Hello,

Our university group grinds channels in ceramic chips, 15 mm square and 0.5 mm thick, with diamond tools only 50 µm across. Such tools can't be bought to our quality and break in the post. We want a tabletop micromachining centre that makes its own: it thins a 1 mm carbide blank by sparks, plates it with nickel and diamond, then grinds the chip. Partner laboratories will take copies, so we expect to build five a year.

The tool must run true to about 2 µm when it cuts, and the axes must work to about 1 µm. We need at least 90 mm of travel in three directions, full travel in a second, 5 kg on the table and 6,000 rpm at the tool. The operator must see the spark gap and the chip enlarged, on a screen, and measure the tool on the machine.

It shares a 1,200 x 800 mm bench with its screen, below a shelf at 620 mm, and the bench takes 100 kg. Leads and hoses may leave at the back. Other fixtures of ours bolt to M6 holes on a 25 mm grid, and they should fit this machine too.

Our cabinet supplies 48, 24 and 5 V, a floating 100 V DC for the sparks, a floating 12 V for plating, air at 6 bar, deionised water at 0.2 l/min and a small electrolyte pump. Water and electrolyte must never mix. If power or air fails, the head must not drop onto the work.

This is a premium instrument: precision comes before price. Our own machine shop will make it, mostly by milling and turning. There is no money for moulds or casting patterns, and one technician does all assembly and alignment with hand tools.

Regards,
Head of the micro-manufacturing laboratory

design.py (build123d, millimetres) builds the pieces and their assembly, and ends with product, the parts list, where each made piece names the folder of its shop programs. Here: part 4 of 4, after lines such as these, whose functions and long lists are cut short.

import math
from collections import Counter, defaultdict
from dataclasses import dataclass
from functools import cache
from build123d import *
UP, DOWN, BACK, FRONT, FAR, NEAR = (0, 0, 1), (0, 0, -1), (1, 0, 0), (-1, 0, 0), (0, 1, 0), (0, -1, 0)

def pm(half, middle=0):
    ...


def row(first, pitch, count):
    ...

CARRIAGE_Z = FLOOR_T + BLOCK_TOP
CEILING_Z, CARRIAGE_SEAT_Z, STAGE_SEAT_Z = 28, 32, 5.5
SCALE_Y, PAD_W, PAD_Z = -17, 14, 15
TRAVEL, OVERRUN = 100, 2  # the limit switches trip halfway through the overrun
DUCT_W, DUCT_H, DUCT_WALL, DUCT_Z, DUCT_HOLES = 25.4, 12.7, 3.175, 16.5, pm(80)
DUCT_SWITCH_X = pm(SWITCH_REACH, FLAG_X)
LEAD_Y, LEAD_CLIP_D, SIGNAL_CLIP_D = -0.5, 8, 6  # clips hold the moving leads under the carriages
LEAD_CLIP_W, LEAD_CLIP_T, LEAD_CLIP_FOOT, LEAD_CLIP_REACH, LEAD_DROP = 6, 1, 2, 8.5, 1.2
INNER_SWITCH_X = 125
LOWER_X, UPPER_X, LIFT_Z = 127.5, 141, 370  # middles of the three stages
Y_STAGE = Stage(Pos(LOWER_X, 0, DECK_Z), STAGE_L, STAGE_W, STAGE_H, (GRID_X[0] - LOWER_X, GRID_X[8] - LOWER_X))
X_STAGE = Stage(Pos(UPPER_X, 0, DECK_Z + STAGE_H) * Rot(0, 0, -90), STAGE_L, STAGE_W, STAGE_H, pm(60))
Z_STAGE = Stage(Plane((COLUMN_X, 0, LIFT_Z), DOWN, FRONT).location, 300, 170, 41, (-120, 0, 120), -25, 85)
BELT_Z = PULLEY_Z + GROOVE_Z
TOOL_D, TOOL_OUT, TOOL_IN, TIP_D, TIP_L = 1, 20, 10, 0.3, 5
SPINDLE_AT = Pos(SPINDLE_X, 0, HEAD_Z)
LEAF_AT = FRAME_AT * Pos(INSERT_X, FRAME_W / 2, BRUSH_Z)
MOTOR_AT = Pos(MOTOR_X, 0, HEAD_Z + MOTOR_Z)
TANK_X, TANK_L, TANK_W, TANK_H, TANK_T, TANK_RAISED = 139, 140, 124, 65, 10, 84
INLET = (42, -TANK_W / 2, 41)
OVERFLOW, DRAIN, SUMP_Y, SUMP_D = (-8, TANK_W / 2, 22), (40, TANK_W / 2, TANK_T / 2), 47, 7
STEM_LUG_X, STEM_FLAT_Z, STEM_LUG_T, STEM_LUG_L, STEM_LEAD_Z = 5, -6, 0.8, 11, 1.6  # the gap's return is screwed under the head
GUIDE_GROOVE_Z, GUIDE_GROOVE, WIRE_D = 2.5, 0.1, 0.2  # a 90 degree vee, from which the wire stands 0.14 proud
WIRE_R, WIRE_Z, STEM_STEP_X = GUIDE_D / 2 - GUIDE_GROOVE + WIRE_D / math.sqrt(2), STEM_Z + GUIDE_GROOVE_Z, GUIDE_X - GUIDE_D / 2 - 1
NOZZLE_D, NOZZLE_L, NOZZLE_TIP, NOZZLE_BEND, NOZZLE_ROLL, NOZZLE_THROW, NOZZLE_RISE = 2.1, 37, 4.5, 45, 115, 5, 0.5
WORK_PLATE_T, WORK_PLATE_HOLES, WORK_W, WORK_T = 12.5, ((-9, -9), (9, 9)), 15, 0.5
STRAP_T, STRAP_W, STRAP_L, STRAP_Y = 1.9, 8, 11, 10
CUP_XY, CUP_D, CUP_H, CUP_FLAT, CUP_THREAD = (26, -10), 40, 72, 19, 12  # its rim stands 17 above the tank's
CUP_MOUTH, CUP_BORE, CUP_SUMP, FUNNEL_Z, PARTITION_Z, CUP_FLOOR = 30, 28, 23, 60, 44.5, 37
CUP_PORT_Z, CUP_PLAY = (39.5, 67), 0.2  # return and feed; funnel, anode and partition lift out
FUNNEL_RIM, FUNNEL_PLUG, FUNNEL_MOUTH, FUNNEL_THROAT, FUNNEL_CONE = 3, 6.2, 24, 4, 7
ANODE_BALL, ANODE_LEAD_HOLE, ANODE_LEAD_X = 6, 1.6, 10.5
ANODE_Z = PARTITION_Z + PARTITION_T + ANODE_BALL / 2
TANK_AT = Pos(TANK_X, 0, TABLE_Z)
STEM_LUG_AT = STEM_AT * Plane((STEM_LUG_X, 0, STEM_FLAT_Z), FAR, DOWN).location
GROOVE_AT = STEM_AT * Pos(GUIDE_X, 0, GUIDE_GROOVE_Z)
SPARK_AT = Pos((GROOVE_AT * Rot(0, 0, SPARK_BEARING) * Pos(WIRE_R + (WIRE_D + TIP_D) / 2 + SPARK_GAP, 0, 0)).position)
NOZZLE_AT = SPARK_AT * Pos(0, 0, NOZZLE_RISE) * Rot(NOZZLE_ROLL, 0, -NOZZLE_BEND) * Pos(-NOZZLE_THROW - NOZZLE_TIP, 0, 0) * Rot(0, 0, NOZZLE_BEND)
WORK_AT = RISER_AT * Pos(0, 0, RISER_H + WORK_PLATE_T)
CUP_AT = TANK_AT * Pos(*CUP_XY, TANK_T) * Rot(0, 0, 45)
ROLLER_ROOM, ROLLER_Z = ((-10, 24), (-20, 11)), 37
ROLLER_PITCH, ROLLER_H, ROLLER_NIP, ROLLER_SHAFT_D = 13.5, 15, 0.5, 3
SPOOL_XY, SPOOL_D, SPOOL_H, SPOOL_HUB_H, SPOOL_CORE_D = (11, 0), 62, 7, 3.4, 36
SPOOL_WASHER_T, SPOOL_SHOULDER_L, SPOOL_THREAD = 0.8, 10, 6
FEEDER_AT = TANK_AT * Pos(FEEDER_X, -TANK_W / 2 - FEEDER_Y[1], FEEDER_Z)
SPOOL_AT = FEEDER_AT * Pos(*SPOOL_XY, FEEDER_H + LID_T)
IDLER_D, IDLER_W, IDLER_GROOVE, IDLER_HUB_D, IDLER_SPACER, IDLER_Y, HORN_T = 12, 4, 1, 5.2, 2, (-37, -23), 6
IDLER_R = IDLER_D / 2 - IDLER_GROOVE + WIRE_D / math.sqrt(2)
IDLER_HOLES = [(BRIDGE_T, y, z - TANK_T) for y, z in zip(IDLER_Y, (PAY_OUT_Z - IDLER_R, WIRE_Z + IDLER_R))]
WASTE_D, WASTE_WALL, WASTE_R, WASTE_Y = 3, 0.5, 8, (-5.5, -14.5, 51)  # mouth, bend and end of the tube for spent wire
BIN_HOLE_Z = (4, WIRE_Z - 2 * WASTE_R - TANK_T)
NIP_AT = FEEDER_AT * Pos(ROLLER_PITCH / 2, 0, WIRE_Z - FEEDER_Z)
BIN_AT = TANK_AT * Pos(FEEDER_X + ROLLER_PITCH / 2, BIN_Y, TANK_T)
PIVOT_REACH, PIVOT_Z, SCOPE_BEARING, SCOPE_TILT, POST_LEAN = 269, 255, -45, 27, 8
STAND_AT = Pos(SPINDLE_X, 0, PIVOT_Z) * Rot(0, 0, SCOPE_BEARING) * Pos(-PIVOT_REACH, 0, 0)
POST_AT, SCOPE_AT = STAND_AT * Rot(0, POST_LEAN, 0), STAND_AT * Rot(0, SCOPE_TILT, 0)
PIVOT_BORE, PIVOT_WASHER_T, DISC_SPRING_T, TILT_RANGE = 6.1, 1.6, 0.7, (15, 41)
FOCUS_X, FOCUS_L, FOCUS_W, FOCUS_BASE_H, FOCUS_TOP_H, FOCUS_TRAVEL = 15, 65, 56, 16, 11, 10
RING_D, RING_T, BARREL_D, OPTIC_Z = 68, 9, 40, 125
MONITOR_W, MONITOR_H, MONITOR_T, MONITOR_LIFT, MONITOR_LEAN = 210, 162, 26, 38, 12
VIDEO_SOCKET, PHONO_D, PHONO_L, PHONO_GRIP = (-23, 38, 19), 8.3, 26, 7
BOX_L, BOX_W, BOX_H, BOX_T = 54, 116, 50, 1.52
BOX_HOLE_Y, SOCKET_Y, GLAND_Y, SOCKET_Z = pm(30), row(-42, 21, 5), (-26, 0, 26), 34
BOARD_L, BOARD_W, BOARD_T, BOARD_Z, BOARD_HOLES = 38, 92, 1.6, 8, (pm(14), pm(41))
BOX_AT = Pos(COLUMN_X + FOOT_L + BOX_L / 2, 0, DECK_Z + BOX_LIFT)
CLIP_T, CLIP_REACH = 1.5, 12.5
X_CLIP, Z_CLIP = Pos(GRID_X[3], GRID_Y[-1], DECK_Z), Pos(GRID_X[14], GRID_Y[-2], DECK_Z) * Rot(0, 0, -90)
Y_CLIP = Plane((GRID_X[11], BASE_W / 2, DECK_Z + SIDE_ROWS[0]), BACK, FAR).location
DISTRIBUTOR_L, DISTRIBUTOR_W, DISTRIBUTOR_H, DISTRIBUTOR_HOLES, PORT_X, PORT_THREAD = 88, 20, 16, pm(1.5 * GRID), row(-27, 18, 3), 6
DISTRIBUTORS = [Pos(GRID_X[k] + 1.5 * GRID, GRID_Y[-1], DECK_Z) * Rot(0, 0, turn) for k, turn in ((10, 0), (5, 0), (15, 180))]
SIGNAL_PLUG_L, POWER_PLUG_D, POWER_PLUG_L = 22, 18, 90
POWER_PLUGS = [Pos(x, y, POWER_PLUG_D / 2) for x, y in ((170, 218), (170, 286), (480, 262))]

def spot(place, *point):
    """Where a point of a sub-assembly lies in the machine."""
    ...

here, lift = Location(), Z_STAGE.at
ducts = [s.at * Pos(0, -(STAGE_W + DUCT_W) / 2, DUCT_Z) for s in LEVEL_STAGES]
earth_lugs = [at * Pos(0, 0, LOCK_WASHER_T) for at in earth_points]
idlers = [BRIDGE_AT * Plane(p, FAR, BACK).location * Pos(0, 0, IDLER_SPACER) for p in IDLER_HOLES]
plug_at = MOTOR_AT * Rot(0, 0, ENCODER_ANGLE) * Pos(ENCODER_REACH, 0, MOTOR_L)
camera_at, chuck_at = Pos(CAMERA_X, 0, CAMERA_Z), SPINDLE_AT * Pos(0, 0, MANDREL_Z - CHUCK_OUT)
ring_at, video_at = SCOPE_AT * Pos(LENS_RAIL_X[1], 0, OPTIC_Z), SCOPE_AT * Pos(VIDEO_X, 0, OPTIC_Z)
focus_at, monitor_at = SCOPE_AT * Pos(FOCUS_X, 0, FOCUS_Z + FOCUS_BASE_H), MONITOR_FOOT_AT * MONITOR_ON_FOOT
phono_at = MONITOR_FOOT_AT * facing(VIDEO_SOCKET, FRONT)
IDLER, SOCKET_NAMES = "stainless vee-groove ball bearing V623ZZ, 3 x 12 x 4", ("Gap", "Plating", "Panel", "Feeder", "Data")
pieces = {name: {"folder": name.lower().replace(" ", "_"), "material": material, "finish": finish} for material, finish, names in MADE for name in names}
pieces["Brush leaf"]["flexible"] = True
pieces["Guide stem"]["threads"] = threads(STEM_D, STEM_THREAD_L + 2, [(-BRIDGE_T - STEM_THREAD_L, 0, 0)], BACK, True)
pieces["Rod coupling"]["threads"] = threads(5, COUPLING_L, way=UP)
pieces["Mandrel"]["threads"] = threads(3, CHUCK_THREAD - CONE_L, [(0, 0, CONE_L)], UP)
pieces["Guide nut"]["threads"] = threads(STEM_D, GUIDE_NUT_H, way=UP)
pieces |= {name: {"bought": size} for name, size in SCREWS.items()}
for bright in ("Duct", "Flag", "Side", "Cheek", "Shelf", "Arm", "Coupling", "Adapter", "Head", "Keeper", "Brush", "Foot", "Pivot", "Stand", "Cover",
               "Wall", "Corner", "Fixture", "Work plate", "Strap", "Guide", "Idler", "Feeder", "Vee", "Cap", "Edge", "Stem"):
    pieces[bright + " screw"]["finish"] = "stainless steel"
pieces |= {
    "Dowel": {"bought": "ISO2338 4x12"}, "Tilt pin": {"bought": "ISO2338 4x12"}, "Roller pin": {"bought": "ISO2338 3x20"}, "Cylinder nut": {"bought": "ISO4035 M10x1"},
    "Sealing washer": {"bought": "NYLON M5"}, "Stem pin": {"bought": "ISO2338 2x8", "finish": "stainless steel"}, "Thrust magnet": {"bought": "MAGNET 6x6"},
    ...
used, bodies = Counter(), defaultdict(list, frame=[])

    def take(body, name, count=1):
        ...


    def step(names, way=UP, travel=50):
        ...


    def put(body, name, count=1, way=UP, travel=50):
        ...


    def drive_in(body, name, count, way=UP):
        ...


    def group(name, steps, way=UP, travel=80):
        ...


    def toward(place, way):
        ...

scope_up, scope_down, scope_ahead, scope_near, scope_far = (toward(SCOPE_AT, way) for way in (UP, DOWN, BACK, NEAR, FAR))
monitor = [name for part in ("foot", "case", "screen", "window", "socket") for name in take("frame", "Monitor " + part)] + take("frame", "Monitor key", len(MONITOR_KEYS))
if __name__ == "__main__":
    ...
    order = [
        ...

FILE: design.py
        drive_in("table", "Feeder screw", 2, NEAR), put("frame", "Feeder plug"),
        put("head", "Adapter plate", 1, FRONT), drive_in("head", "Adapter screw", 6, FRONT),
        put("head", "Terminal block"), drive_in("head", "Terminal screw", 1), put("head", "Binding post", 1, NEAR, 15),
        *group("spindle head", [
            put("head", "Head frame"), put("head", "Earth lock washer", 1, FAR), put("head", "Earth lug", 1, FAR), drive_in("head", "Earth screw", 1, FAR),
            *group("insulator", [put("head", "Insulator"), put("head", "Brush insert", 1, FAR)], FRONT), drive_in("head", "Insulator screw", 4, BACK),
            *group("back plate", [put("head", "Back plate"), put("head", "Dowel", 2, FRONT)], BACK), drive_in("head", "Frame screw", 4, BACK),
            *group("vee bearing", [put("head", "Vee block"), put("head", "Dowel", 2, BACK), *[put("head", "Bearing pad", 2, FRONT) for _ in pm(1)]], FRONT),  # the pads cure under the mandrel
            drive_in("head", "Vee screw", 4, FRONT),
            *group("thrust bearing", [put("head", "Thrust cap"), put("head", "Bearing pad", 1, DOWN), put("head", "Thrust magnet")]), drive_in("head", "Cap screw", 2),
            *group("spindle drive", [
                put("head", "Motor holder"), step(take("head", "Spindle motor") + take("head", "Motor plug") + take("spindle rotor", "Spindle rotor"), UP, 60),
                drive_in("head", "Motor screw", 2, DOWN), put("spindle rotor", "Motor pulley", 1, DOWN), drive_in("spindle rotor", "Pulley screw", 1, NEAR)]),
            drive_in("head", "Holder screw", 4),
            *group("mandrel", [put("spindle", "Mandrel"), put("spindle", "Spindle pulley"), drive_in("spindle", "Pulley screw", 1, NEAR),
                               put("spindle", "Tool chuck", 1, DOWN), put("spindle", "Micro tool", 1, DOWN)], FRONT),
            {"put": take("head", "Belt"), "in_place": "threaded"},  # looped over the mandrel's end and stretched onto the motor's pulley
            put("head", "Keeper", 2, FRONT), drive_in("head", "Keeper screw", 4, FRONT),
            *group("brush", [put("head", "Brush leaf"), put("head", "Brush", 1, BACK)], FRONT), drive_in("head", "Brush screw", 1, FAR)], FRONT),
        drive_in("head", "Head screw", 4, FRONT),
        put("head", "Camera bracket", 1, FRONT), drive_in("head", "Bracket screw", 4, FRONT),
        put("head", "Measuring camera"), drive_in("head", "Camera screw", 2, DOWN), put("head", "Measuring lens", 1, DOWN, 8),
        *group("box", [put("frame", "Box tray"), put("frame", "Standoff", 4, DOWN), put("frame", "Clinch nut", 1, FAR, 5), put("frame", "Clinch nut", 1, NEAR, 5),
                       put("frame", "Lead gland", 1, FRONT), put("frame", "Cable gland", 2, FRONT), put("frame", "Gland nut", 3, BACK, 12), put("frame", "Earth stud", 1, FRONT, 12)], BACK),
        *[put("frame", name, 1, BACK) for name in ("Earth lock washer", "Earth lug", "Earth nut")],
        {"put": take("frame", "Box screw", 2), "path": [(17, 0, 0), (0, 0, 45)]},
        put("frame", "Discharge board"), drive_in("frame", "Board screw", 4),
        *[put("frame", name + " socket", 1, BACK) for name in SOCKET_NAMES], put("frame", "Socket nut", 5, FRONT, 12), put("frame", "Box cover", 1, BACK, 80),
        drive_in("frame", "Cover screw", 1, NEAR), drive_in("frame", "Cover screw", 1, FAR),
        put("frame", "Cable clip", 2), drive_in("frame", "Clip screw", 2), put("frame", "Power cable clip", 1, FAR), drive_in("frame", "Clip screw", 1, FAR),
        put("frame", "Signal distributor", 3, FAR), drive_in("frame", "Distributor screw", 6),
        *[put("frame", "Signal plug", len(PORT_X), toward(at, FAR), 12) for at in DISTRIBUTORS], put("frame", "Motor connector", 2), put("frame", "Z motor connector"),
        *group("stand", [
            put("frame", "Stand arm"), put("frame", "Stand upright"), drive_in("frame", "Upright screw", 2, DOWN),
            *group("post", [put("frame", "Stand post"), put("frame", "Slot nut", 2, toward(POST_AT, DOWN), 100)], scope_near),
            drive_in("frame", "Post screw", 2, scope_far)]),
        drive_in("frame", "Stand screw", 2),
        *group("microscope", [
            put("scope", "Tilt plate"), put("scope", "Tilt pin", 1, scope_far), put("scope", "Scope saddle", 1, scope_up), drive_in("scope", "Tilt screw", 2, scope_up),
            step(take("scope", "Focus base") + take("optics", "Focus slide"), scope_up), drive_in("scope", "Focus screw", 4, scope_down),
            put("optics", "Lens rail", 1, scope_up), drive_in("optics", "Lens rail screw", 2, scope_up),
            put("optics", "Camera plate", 1, scope_up), drive_in("optics", "Camera plate screw", 2, scope_up),
            put("optics", "Camera pad", 1, scope_up), put("optics", "Video camera", 1, scope_up), put("optics", "Thumb screw", 1, scope_down),
            put("optics", "Zoom lens", 1, scope_ahead), put("optics", "Lens ring", 1, scope_ahead, 100), put("optics", "Wing screw", 1, scope_ahead),
            drive_in("optics", "Lens screw", 1, scope_up)], scope_near),
        drive_in("frame", "Pivot screw", 1, scope_near),
        *[put("frame", name, 1, scope_far) for name in ("Pivot washer", "Pivot spring", "Pivot spring", "Pivot nut")],
        step(monitor, FRONT), put("frame", "Video plug", 1, toward(phono_at, UP)),
    ]

    # Supplies come from the cabinet, whose stop button drops the pumps and all but the 5 V rail and the monitor's 12 V; the Z brake then vents and closes.
    #   48 V 20 A   servo drives -> motor connectors -> motor cables -> Y, X and Z coils (7, 7 and 12 A peak)
    #   5 V 2 A     motion card -> a distributor for each stage -> plugs -> read head, Hall sensors and limit switches;
    #               panel socket -> spindle encoder; data socket -> measuring camera
    #   24 V 4 A    spindle driver -> panel socket -> spindle motor (2 A peak); feed driver -> feeder socket -> feed motor; brake output -> air valve in the cabinet
    #   100 V 0.1 A floating DC gap supply -> gap socket -> fuse and discharge board -> yellow lead -> binding post -> brush, return from work plate and wire guide;
    #               gap voltage and current go back by the same socket. Brush and mandrel are bare; nothing earths the bath, and a touch of both poles draws 21 mA at most
    #   12 V 10 mA  floating plating source -> plating socket -> board -> anode, return by tool, brush and yellow lead; the cabinet connects this or the gap supply, never both
    #   earth       cabinet -> its own bolted conductor -> column foot -> box's stud and head frame; the motor cables' earth cores -> coils -> carriages
    #   12 V 1 A    converter in the cabinet, from its 24 V ahead of the stop button (0.5 A) -> monitor -> video camera
    #   air 6 bar   valve -> Z brake; regulator, 1.4 bar -> both cylinders, 56 N
    #   dielectric  cabinet's pump, 0.2 l/min -> inlet -> nozzle -> tank -> overflow, which passes 1.3 l/min by gravity; the drain's valve is in the cabinet
    #   electrolyte a charge of 20 ml goes round from the cell's floor through a peristaltic pump to its funnel
    def cable(d, finish, *runs, taut=False):
        """Runs are (body, point, ...); the cable passes each point heading from the one before to the one after, or if taut along the longer span."""
        stations = [(body, Vector(p)) for body, *points in runs for p in points]
        legs = [(b - a).normalized() for (_, a), (_, b) in zip(stations, stations[1:])]
        spans = [(b - a).length for (_, a), (_, b) in zip(stations, stations[1:])]
        ways = [legs[0], *(a * n ** 4 + b * m ** 4 if taut else a * m + b * n for a, b, n, m in zip(legs, legs[1:], spans, spans[1:])), legs[-1]]
        return {"d": d, "finish": finish, "through": [[body, tuple(p), tuple(way.normalized())] for (body, p), way in zip(stations, ways)]}

    def into_box(gland, dy, dz, socket=None):
        """Through a gland, off its middle by dy and dz, to the back of a socket or to the board's gap terminal."""
        y, z = GLAND_Y[gland] + dy, SOCKET_Z + dz
        end = spot(BOX_AT, 2 + 1.6 * dy, -28, BOARD_Z + 10) if socket is None else socket_back(socket, dy)
        return [*(spot(BOX_AT, x - BOX_L / 2, y, z) for x in (-28, -20, 7, 12)), end]

    def socket_back(name, dy=0):
        return spot(BOX_AT, BOX_L / 2 - 8, SOCKET_Y[SOCKET_NAMES.index(name)] + dy, SOCKET_Z)

    def into_port(stage, port):
        return [spot(DISTRIBUTORS[stage], PORT_X[port], DISTRIBUTOR_W / 2 + SIGNAL_PLUG_L + y, DISTRIBUTOR_H / 2) for y in (8, 0)]

    def into_connector(stage, side=-1):
        return [spot(POWER_PLUGS[stage], side * (POWER_PLUG_L / 2 + x), 0, 0) for x in (14, 0)]

    def into_lug(k):
        return [spot(earth_lugs[k], x, 0, 2.4) for x in (23, 16)]

    def clipped(clip, d):
        return [spot(clip, x, CLIP_REACH, d / 2 + CLIP_T + 0.2) for x in (14, 7, -7, -14)]

    def gripped(s, dy=0, dz=0, y=LEAD_Y, d=LEAD_CLIP_D):
        """Outward through a carriage's clip, off its middle by dy and dz."""
        return [spot(s.at, x, y + dy, CEILING_Z - LEAD_DROP - d / 2 + dz) for x in sorted(row(s.clip_x - 12, 8, 4), key=abs)]

    def wrapped(centre, r, start, end, count):
        return [spot(centre * Rot(0, 0, a), r, 0, 0) for a in row(start, (end - start) / (count - 1), count)]

    GREY, BEIGE, BLACK, BLUE, YELLOW, PINK = "#8c9a9c plastic", "#b4b4a0 plastic", "black rubber", "#2466c8 plastic", "#c8c040 plastic", "#d0a898 plastic"
    EARTH = "green-yellow plastic"
    Y_SLEEVE = ((-24, -62, 38), (306, 240, 44))  # mouths of the sleeve in which the three Y signal leads run round the base
    idler_span = Vector(IDLER_HOLES[1]) - Vector(IDLER_HOLES[0])
    idler_wrap = math.degrees(math.atan2(-idler_span.Z, idler_span.Y) + math.asin(2 * IDLER_R / idler_span.length))
    SWITCH_CORES = list(zip(row(-1, 1, 3), ("brown plastic", BLACK, BLUE)))
    cables = [
        cable(8, GREY, ("saddle", (77.5, -0.5, 97), (60, -0.5, 97), *gripped(Y_STAGE)), ("frame", (-40, 12, 78), (-48, 60, 40), (-30, 130, 10), (-18, 190, 5), (30, 218, 5), *into_connector(0))),  # Y motor
        cable(3, BEIGE, ("saddle", (109.5, -17, 97), (70, -17, 97), *gripped(Y_STAGE, -1.5, 0, SCALE_Y, SIGNAL_CLIP_D)), ("frame", (-50, -82, 91), (-60, -103, 74), (-44, -94, 52), Y_SLEEVE[0])),  # Y read head
        cable(3, BEIGE, ("saddle", (77.5, -6, 99), (60, -9, 98), *gripped(Y_STAGE, 1.5, 0, SCALE_Y, SIGNAL_CLIP_D)), ("frame", (-58, -76, 93), (-68, -100, 74), (-50, -95, 49), Y_SLEEVE[0])),  # Y Hall sensors
        cable(1.4, BLACK, ("frame", (185, -103, 93.8), (86, -103, 93.8), (25, -103, 93.8), (8, -103, 93), (-12, -88, 70), Y_SLEEVE[0])),  # ribbon from the Y limit switches
        cable(8, GREY, ("frame", Y_SLEEVE[0], (-34, 10, 24), (-50, 94, 10), (-42, 196, 5), (22, 240, 5), (240, 242, 5), Y_SLEEVE[1])),  # Y sleeve
        *[cable(d, colour, ("frame", Y_SLEEVE[1], (298 + 13 * k, 226, 70), *into_port(0, k))) for k, (d, colour) in enumerate(((1.4, BLACK), (3, BEIGE), (3, BEIGE)))],  # out of it to their plugs
        cable(5, BLACK, ("table", (140.5, 50, 133), (140.5, 70, 133), *gripped(X_STAGE, 1.5), (140.5, 168, 133)), ("saddle", (142, 240, 126)),
              ("frame", (145, 258, 103), (146, 240, 83), (142, 200, 80), *clipped(X_CLIP, 5), (76, 183, 80), (70, 204, 76), (74, 240, 40), (88, 278, 12), *into_connector(1))),  # X motor
        cable(3, BLACK, ("table", (134.5, 48, 135), (134, 70, 135), *gripped(X_STAGE, -2, 1.5), (134, 168, 135)), ("saddle", (150, 255, 128)), ("frame", (200, 256, 92), *into_port(1, 2))),  # X Hall sensors
        cable(3, BLACK, ("table", (124, 18, 133), (124, 50, 133), *gripped(X_STAGE, -2, -1.5), (124, 168, 133)), ("saddle", (136, 262, 128)), ("frame", (184, 262, 92), *into_port(1, 1))),  # X read head
        cable(1.4, BLACK, ("saddle", (38, -58, 129.8), (38, 42, 129.8), (38, 80, 129.8), (38, 98, 129.8), (38, 110, 127.5))),  # ribbon from the X limit switches
        cable(3, BLACK, ("saddle", (38, 110, 127.5), (38, 119, 127.5), (32, 146, 108)), ("frame", (40, 200, 93), (84, 250, 70), (160, 240, 70), *into_port(1, 0))),  # their trailing lead
        cable(5, BLACK, ("head", (306, 0.5, 310), *gripped(Z_STAGE, 1.5), (308, 0, 250)),
              ("frame", (308, 1, 160), (332, 2, 142), (366, 6, 142), (392, 36, 140), (395, 78, 130), (395, 101, 92), *clipped(Z_CLIP, 5), (396, 196, 80), (398, 232, 44), *into_connector(2))),  # Z motor
        *[cable(d, BLACK, *run, ("frame", (322, y, 158), (338, y, 150 + 4 * k), (368, y, 150 + 4 * k), (396 + 4 * k, 40, 150), (424 + 10 * k, 76, 132 + 4 * k), (434 + 17 * k, 104, 101), *into_port(2, 2 - k)))
          for k, (d, y, *run) in enumerate((
              (3, 8, ("head", (304, 5, 312), *gripped(Z_STAGE, -2, 1.5), (305, 4, 250))),  # Z Hall sensors
              (3, 13, ("head", (304, 17, 377), (306, 7, 350), (307.5, 6.5, 330), (307.5, 6.5, 313), *gripped(Z_STAGE, -2, -1.5), (308, 4.5, 250))),  # Z read head
              (2, 18, ("frame", (316.5, 28.5, 473), (316.5, 28.5, 245), (316.5, 28.5, 212)))))],  # Z limit switches
        cable(3, "clear", ("head", (309, 30, 395), (309.5, 28.5, 386), (309.5, 28.5, 372), (309.5, 28.5, 214)),
              ("frame", (318, 23, 170), (338, 22, 163), (368, 24, 164), (392, 44, 166), (410, 100, 156), (520, 140, 110), (640, 160, 2))),  # air to the Z brake
        *[cable(6, GREY, ("frame", (x, y, z), (x + 9, y + 2, z), (x + 18, y + 10, z), (x + 23, y + 26, z), (x + 26, y + 70, 46), (x + 70, 306 + 8 * k, 3), (700, 306 + 8 * k, 3)))
          for k, at in enumerate(DISTRIBUTORS) for x, y, z in [spot(Pos(at.position), DISTRIBUTOR_L / 2, 0, DISTRIBUTOR_H / 2)]],  # signals to the cabinet
        *[cable(8, GREY, ("frame", *into_connector(k, 1)[::-1], *held, (700, POWER_PLUGS[k].position.Y, 4)))
          for k, held in enumerate((clipped(Y_CLIP, 8)[::-1], (), ()))],  # motor power from the cabinet
        *[cable(4, GREY, ("head", spot(plug_at, 27, d, 10), (180 - d, 54 - d, 418), (192 - d, 70 - d, 388), (226 - d, 86 - d, 340)),
                ("frame", (271 - d, 104, 296), (278 - d, 128, 258), (296 - d, 132, 205), (342, 118, 176 + d), (390, 84, 176 + d), (402, 40, 172 + d), (436, 6, 130 + d), *into_box(1, d, 0, "Panel")))
          for d in pm(2.6)],  # spindle motor, and its encoder
        cable(3, GREY, ("head", (196, 25, 520), (222, 52, 516)), ("frame", (300, 104, 490), (362, 124, 440), (384, 96, 370), (374, 84, 290), (384, 78, 200), (396, 40, 184),
              (436, 28, 128), *into_box(2, 2.6, 0, "Data"))),  # measuring camera
        cable(3, YELLOW, ("head", (272, 20, 452), (261, 18, 455), (249, 7, 469), (238, -11, 490), (237, -14, 505), (237, -14, 515), (238, -6, 523), (242, 12, 520), (254, 40, 516)),
              ("frame", (300, 102, 502), (360, 118, 440), (380, 92, 370), (368, 80, 290), (378, 74, 196), (388, 40, 178), (402, -8, 142), (440, -26, 112), *into_box(0, -2.5, -1.4))),  # tool lead
        cable(2, YELLOW, ("head", (272, 20, 452), (259, 22, 442), (251, 28, 420), (238, 44, 394), (196, 44, 379), spot(LEAF_AT, 14, 3, 0), spot(LEAF_AT, 0, 1.5, 0))),  # binding post to brush
        *[cable(1.6, colour, ("table", (111 + d, -90, 166), (120 + d, -112, 169 + d), (120 + d, -145, 170 + d), (115 + d, -178, 161 + d)),
                ("frame", (120 + d, -188, 135), (133 + d, -170, 108), (151 + d, -146, 87), (157 + d, -134, 79)))
          for d, colour in zip(pm(0.85), (PINK, BEIGE))],  # feed motor
        *[cable(1, colour, (body, spot(at, x, d, DUCT_H / 2 + 1), spot(at, x, d, 2.6), spot(at, x - 5, d, 0), spot(at, x - 14, 0, 2.3)))
          for body, at in zip(("frame", "saddle"), ducts) for x in DUCT_SWITCH_X for d, colour in SWITCH_CORES],  # limit switches into their ducts
        *[cable(1, colour, ("frame", (311, 22, z + d), (314, 26, z - 8 + d), (316.5, 28.5, z - 22)))
          for z in pm(INNER_SWITCH_X, LIFT_Z) for d, colour in SWITCH_CORES],  # Z limit switches to their sleeve
        cable(3, EARTH, ("frame", (700, 130, 2), (560, 122, 60), (516, 110, 94), *into_lug(2))),  # the frame's earth
        cable(3, EARTH, ("frame", *into_lug(4)[::-1], (566, 64, 88), (524, 112, 104), (484, 116, 102), *into_lug(1))),  # the box's earth
        cable(3, EARTH, ("head", *into_lug(3)[::-1], (250, 56, 340), (266, 70, 305), (268, 70, 260), (270, 90, 228)),
              ("frame", (296, 124, 160), (340, 124, 124), (400, 120, 118), (446, 114, 108), *into_lug(0))),  # the head's earth
        cable(4, BLACK, ("frame", spot(monitor_at, 30, MONITOR_T, 40), spot(monitor_at, 30, MONITOR_T + 30, 36), (-118, 200, 3), (-120, 300, 2))),  # monitor's 12 V
        cable(3, BLACK, ("frame", (152, -124, 78), (170, -108, 77), (250, -98, 78), (302, -54, 92), (316, -22, 126), (336, -12, 142), (372, -10, 136), (440, 20, 108), *into_box(2, -2.6, 0, "Feeder"))),  # feeder's socket
        cable(1.5, BEIGE, ("table", *(spot(STEM_LUG_AT, STEM_LUG_L + x, 0, STEM_LEAD_Z) for x in (0, 3)), (109, 21, 229), (116, 19, 214),
              (138, 12, 203), (162, 16, 204), spot(WORK_AT, 0, STRAP_Y, 4.5))),  # wire guide to work plate
        cable(1.5, BEIGE, ("table", spot(WORK_AT, 0, STRAP_Y, 4.5), (176, 42, 210), (180, 57, 216), (186, 90, 206)), ("saddle", (210, 176, 172)),
              ("frame", (290, 186, 132), (360, 124, 136), (402, 70, 142), (414, 24, 138), (444, -20, 112), *into_box(0, 0, 2.9))),  # gap return
        cable(1.5, BEIGE, ("table", *(spot(CUP_AT, ANODE_LEAD_X, 0, z) for z in (ANODE_Z + 2, FUNNEL_Z + FUNNEL_RIM, CUP_H - 3)), spot(CUP_AT, 17, 1, CUP_H + 3), (182, 20, 229), (184, 57, 217), (190, 90, 207)),
              ("saddle", (214, 174, 174)), ("frame", (290, 183, 134), (360, 121, 138), (404, 68, 144), (417, 24, 140), (446, -18, 110), *into_box(0, 2.5, -1.4))),  # anode
        cable(4, BLACK, ("frame", socket_back("Gap"), spot(BOX_AT, 8, -30, 42), spot(BOX_AT, 2, 0, 42), spot(BOX_AT, 0, 28, BOARD_Z + 10))),  # gap supply and sense
        cable(3, BLACK, ("frame", socket_back("Plating"), spot(BOX_AT, 8, -30, 32), spot(BOX_AT, 0, -39, BOARD_Z + 10))),  # plating supply, both poles
        *[cable(8, BLACK, ("frame", spot(BOX_AT, BOX_L / 2 + 8, y, SOCKET_Z), spot(BOX_AT, BOX_L / 2 + 22, y, SOCKET_Z), (645, y - 24, z), (710, y - 50, z - 12), (790, y - 60, 4)))
          for y, z in zip(SOCKET_Y, (138, 84, 104, 128, 72))],  # to the cabinet
        cable(5, BLACK, ("optics", spot(video_at, -36, -5, -4), spot(video_at, -50, -5, -4)), ("frame", spot(STAND_AT, -96, 0, 176), spot(STAND_AT, -140, 0, 156), spot(STAND_AT, -178, 0, 112),
              spot(STAND_AT, -205, 0, -20), (-225, 240, 40), (-256, 170, 4), (-262, 122, 10), *(spot(phono_at, 0, 0, PHONO_L + z) for z in (30, 18)))),  # video
        cable(3, BLACK, ("optics", spot(video_at, -28, 7, 6), spot(video_at, -42, 7, 0)), ("frame", spot(STAND_AT, -77, 0, 128), spot(STAND_AT, -72, 0, 92), spot(STAND_AT, -54, 0, 52), spot(STAND_AT, -46, 0, 8),
              spot(STAND_AT, -43, 0, -26), spot(STAND_AT, -52, 0, -62), (-122, 200, 120), spot(monitor_at, -25, MONITOR_T, 40))),  # video camera's supply
        cable(6, BLUE, ("frame", (295, -155.2, 180.5), (325, -149, 178), (372, -125, 169), (418, -124, 157), (456, -120, 136), (482, -121, 114), (483, -124, 92), (462, -127, 80), (409, -125, 101),
              (350, -125, 132), (318, -96, 150), (320, -36, 160), (335, -10, 167), (400, -20, 156), (470, -20, 134), (488, -20, 154))),  # air to the near cylinder
        cable(6, BLUE, ("frame", (295, -164.8, 180.5), (318, -156, 168), (322, -139, 137), (316, -114, 112), (310, -84, 101), (306, -56, 108), (305, -30, 122), (305, 20, 124), (310, 80, 116),
              (326, 136, 142), (324, 152, 167), (310, 155, 179), (295, 155.2, 180.5))),  # on to the far cylinder
        cable(6, BLUE, ("frame", (506, -20, 154), (526, -12, 135), (600, 50, 130), (700, 100, 3))),  # air supply
        cable(6, BLUE, ("table", *(spot(TANK_AT * Pos(*INLET), 0, y, 0) for y in (-5, -26)), (187, -122, 188)), ("saddle", (216, -144, 181)),
              ("frame", (282, -116, 160), (304, -88, 137), (312, -56, 133), (323, -27, 141), (345, -19, 144), (380, -20, 150), (414, 12, 180), (418, 70, 180), (520, 130, 110), (640, 150, 3))),  # flushing, round the Z carriage's path
        cable(3, "clear", ("table", spot(TANK_AT * Pos(*INLET), 0, TANK_T + 9, 0), (177, -37, 187), (168, -34.5, 186), (150, -34, 185), (139, -20, 185), (128, 2, 186), (100, 6, 196), (70, 4, 222), (55, 2, 240), (56, 2, 250),
              *(spot(NOZZLE_AT, -NOZZLE_L - x, 0, 0) for x in (6, 0)))),  # on to the nozzle
        cable(13, "clear", ("table", *(spot(TANK_AT * Pos(*OVERFLOW), 0, y, 0) for y in (22, 40)), (160, 170, 160)), ("saddle", (220, 270, 120)), ("frame", (290, 340, 40), (400, 360, 7), (700, 360, 7))),  # overflow
        cable(4, "clear", ("table", *(spot(TANK_AT * Pos(*DRAIN), 0, y, 0) for y in (9, 50)), (190, 172, 148)), ("saddle", (236, 262, 112)), ("frame", (300, 328, 36), (400, 346, 2), (700, 346, 2))),  # drain
        *[cable(4, "clear", ("table", spot(CUP_AT, CUP_FLAT + 9, 0, z), (191, 24, rise), (190 + d, 54, 220), (196 + d, 100, 204)), ("saddle", (236 + d, 230, 150)),
                ("frame", (310 + d, 320, 44), (404, 336 - d, 2), (700, 336 - d, 2))) for z, rise, d in zip(CUP_PORT_Z, (205, 224), (-1, 4))],  # electrolyte, return and feed
        cable(WIRE_D, "brass", ("table", spot(SPOOL_AT, -SPOOL_CORE_D / 2, 0, SPOOL_WASHER_T + SPOOL_H / 2),
              *wrapped(idlers[0] * Pos(0, 0, IDLER_W / 2), IDLER_R, 90, 90 - idler_wrap, 5), *wrapped(idlers[1] * Pos(0, 0, IDLER_W / 2), IDLER_R, 270 - idler_wrap, 270, 5),
              *wrapped(GROOVE_AT, WIRE_R, 180, 0, 13), spot(NIP_AT), *wrapped(NIP_AT * Plane((0, WASTE_Y[1], -WASTE_R), FAR, BACK).location, WASTE_R, 90, 270, 7),
              spot(NIP_AT, 0, WASTE_Y[2], -2 * WASTE_R), *(spot(BIN_AT * Rot(0, 0, 90 * k), 0, 10, BIN_HOLE_Z[1] - 12 - 8 * k) for k in range(8))), taut=True),  # discharge wire
    ]

    def joint(name, kind, on, moves, place, way, **more):
        return {"name": name, "type": kind, "on": on, "moves": moves, "at": spot(place), "axis": way, **more}

    def tool_to(place, *point):
        """The stages' positions that bring the tool's tip to a point on the table."""
        way = Vector(spot(place, *point)) - Vector(spot(chuck_at, 0, 0, -TOOL_OUT))
        return {"Y": -way.X, "X": -way.Y, "Z": way.Z}

    def look_at(place):
        """Tilt and focus for the tool at that height."""
        drop = PIVOT_Z - place.position.Z
        tilt = math.atan2(drop, PIVOT_REACH) + math.asin(OPTIC_Z / math.hypot(drop, PIVOT_REACH))
        sight = lambda t: (PIVOT_REACH - OPTIC_Z * math.sin(t)) / math.cos(t)
        return {"tilt": math.degrees(tilt) - SCOPE_TILT, "focus": sight(tilt) - sight(math.radians(SCOPE_TILT))}

    def fed(length):
        radii = {"wire feed": ROLLER_PITCH / 2, "spool": SPOOL_CORE_D / 2, "upper idler": IDLER_R, "lower idler": IDLER_R}
        return {name: math.degrees(length / r) for name, r in radii.items()}

    REACH, STAGE_BASES = TRAVEL / 2, ("Stage base-1", "Stage base-2", "Z base-1")
    over_work = {name: tool_to(WORK_AT)[name] for name in "YX"}
    product = {
        "name": "Tabletop micro-machining centre",
        "yearly": 5,
        "pieces": pieces,
        "bodies": dict(bodies),
        "joins": [  # the tank's glue is solvent cement, and the nuts and standoffs pressed into the tray clinch it
            *[[f"Dowel-{2 * k + n}", seat + "-1", "press"] for k, seat in enumerate(("Column foot", "Saddle", "Column", "Back plate", "Vee block")) for n in (1, 2)],
            *[[f"Scale tape-{k + 1}", base, "glue"] for k, base in enumerate(STAGE_BASES)],
            *[[wall + "-1", "Tank floor-1", "glue"] for wall in ("Near wall", "Far wall", "Front wall", "Rear wall", "Overflow well", "Wire bin")],
            *[[side + " wall-1", end + " wall-1", "glue"] for side in ("Near", "Far") for end in ("Front", "Rear")],
            *[[f"Standoff-{k + 1}", "Box tray-1", "press"] for k in range(4)],
            ["Tilt pin-1", "Tilt plate-1", "press"], ["Roller pin-1", "Feeder housing-1", "press"],
            ["Funnel-1", "Anode cup-1", "rests"], ["Partition-1", "Anode cup-1", "rests"], ["Drive roller-1", "Feed shaft-1", "press"],
            ["Overflow well-1", "Far wall-1", "glue"], ["Waste tube-1", "Feeder housing-1", "glue"], ["Stem pin-1", "Guide stem-1", "press"],
            *[[f"Bearing pad-{k + 1}", "Vee block-1", "glue"] for k in range(4)], ["Bearing pad-5", "Thrust cap-1", "glue"], ["Thrust magnet-1", "Thrust cap-1", "glue"],
            ["Tool chuck-1", "Micro tool-1", "clamp"], ["Brush insert-1", "Insulator-1", "press"], ["Earth stud-1", "Box tray-1", "press"], ["Video plug-1", "Monitor socket-1", "press"],
            ["Brush-1", "Brush leaf-1", "solder"], ["Feeder plug-1", "Base-1", "rests"], ["Nozzle-1", "Wire bridge-1", "glue"],
            *[[f"Stop pin-{k + 1}", STAGE_BASES[k // 2], "press"] for k in range(6)], *[[f"Bumper-{k + 1}", f"Stop pin-{k + 1}", "press"] for k in range(6)],
            *[[f"Lead bush-{k + 1}", f"Cable duct-{k // 2 + 1}", "press"] for k in range(4)], *[[f"Clinch nut-{k}", "Box tray-1", "press"] for k in (1, 2)],
        ],
        # Keep-out zones of the controller: below Z -27 the tool stays within 8 mm of the chip's middle, or in the plating cell;
        # below Z 17 it stays off the spool and the bridge. The microscope goes past 30 degrees only with the work under the tool.
        "joints": [
            joint("Y", "slide", "frame", "saddle", Y_STAGE.at * Pos(0, 0, CARRIAGE_Z), BACK, range=pm(REACH)),
            joint("X", "slide", "saddle", "table", X_STAGE.at * Pos(0, 0, CARRIAGE_Z), FAR, range=pm(REACH)),
            joint("Z", "slide", "frame", "head", lift * Pos(0, 0, CARRIAGE_Z), UP, range=pm(REACH, Z_STAGE.offset)),
            joint("spindle", "hinge", "head", "spindle", SPINDLE_AT * Pos(0, 0, BELT_Z), UP),
            joint("spindle motor", "hinge", "head", "spindle rotor", MOTOR_AT, UP),
            joint("wire feed", "hinge", "table", "feed roller", FEEDER_AT * Pos(0, 0, ROLLER_Z), DOWN),
            joint("pinch", "hinge", "table", "pinch roller", FEEDER_AT * Pos(ROLLER_PITCH, 0, ROLLER_Z), UP),
            joint("spool", "hinge", "table", "spool", SPOOL_AT, DOWN, holds_by=["Spool washer-2", "Wire spool-1"]),
            joint("upper idler", "hinge", "table", "upper idler", idlers[0], FRONT), joint("lower idler", "hinge", "table", "lower idler", idlers[1], BACK),
            joint("tilt", "hinge", "frame", "scope", STAND_AT, scope_far, range=[a - SCOPE_TILT for a in TILT_RANGE], after=over_work, holds_by=["Tilt plate-1", "Stand post-1"]),
            joint("focus", "slide", "scope", "optics", focus_at, scope_ahead, range=pm(FOCUS_TRAVEL), holds_by=["Focus base-1", "Focus slide-1"]),
        ],
        "stops": [{"joint": "tilt", "at": a - SCOPE_TILT, "between": ["Tilt pin-1", "Stand post-1"]} for a in TILT_RANGE],
        "couples": [
            {"follows": "spindle motor", "drive": "spindle", "between": ["Motor pulley-1", "Spindle pulley-1"], "belt": "Belt-1"},
            {"follows": "pinch", "drive": "wire feed", "between": ["Pinch roller-1", "Drive roller-1"], "friction": True},
        ],
        "drives": [
            {"joint": "Y", "by": ["Magnet track-1", "Motor coil-1"], "rated": 45, "peak": 135, "speed": 115},
            {"joint": "X", "by": ["Magnet track-2", "Motor coil-2"], "rated": 45, "peak": 135, "speed": 115},
            {"joint": "Z", "by": ["Z magnet track-1", "Z motor coil-1"], "rated": 78, "peak": 230, "speed": 115, "brake": True},
            {"joint": "spindle", "by": ["Spindle motor-1", "Spindle rotor-1"], "rated": 0.015, "peak": 0.023, "speed": 36000},  # the belt slips above the peak
            {"joint": "wire feed", "by": ["Feed motor-1", "Feed shaft-1"], "rated": 0.1, "peak": 0.15, "speed": 60},
        ],
        "tools": [{"on": "Micro tool-1", "at": spot(chuck_at, 0, 0, -TOOL_OUT), "payload_kg": 0.05}, {"on": "Table-1", "at": spot(TANK_AT), "payload_kg": 5}],
        "cables": cables,
        "order": order,
        "beside": [*monitor, "Video plug-1"],
        # The tool is thinned on the running wire, plated in the cell, and then grinds the chip.
        "show": [
            {"move": {"X": 45, "Y": -40, "Z": 20}, "seconds": 0.9},
            {"move": {**tool_to(SPARK_AT, 0, 0, 2), **look_at(SPARK_AT), **fed(10), "spindle": 720}, "seconds": 0.9},
            {"move": {**tool_to(SPARK_AT, 0, 0, -3), **fed(30), "spindle": 2160}, "seconds": 0.9},
            {"move": {"Z": -8, "spindle": 2340}, "seconds": 0.2},
            {"move": {**tool_to(CUP_AT, 0, 0, CUP_H + 10), "spindle": 2520}, "seconds": 0.6},
            {"move": {**tool_to(CUP_AT, 0, 0, ANODE_Z), "spindle": 2880}, "seconds": 0.6},
            {"move": {**tool_to(CUP_AT, 0, 0, CUP_H + 10), "spindle": 3240}, "seconds": 0.4},
            {"move": {**over_work, "spindle": 3600}, "seconds": 0.5},
            {"move": {**tool_to(WORK_AT, -5, -2, WORK_T), **look_at(WORK_AT), "spindle": 4320}, "seconds": 0.7},
            {"move": {**tool_to(WORK_AT, 5, -2, WORK_T), "spindle": 5760}, "seconds": 0.7},
            {"move": {"Z": 0, "tilt": 0, "focus": 0, "spindle": 6480}, "seconds": 0.8},
        ],
        "carries": [{"on": ["Table-1"], "newtons": 50}],
        # The mass is an estimate: 85 kg for the machine, 3 for microscope and monitor.
        "spec": {"grams": 88000, "volts": 100, "size": [None, None, 531], "mates": [["Base-1", "M6"], ["Table-1", "M6"]],
                 "flows": [{"of": "deionised water", "bar": 0, "in": spot(TANK_AT * Pos(*INLET), 0, -3, 0), "out": spot(TANK_AT * Pos(*OVERFLOW), 0, 3, 0), "bore": 1.5}]},
    }
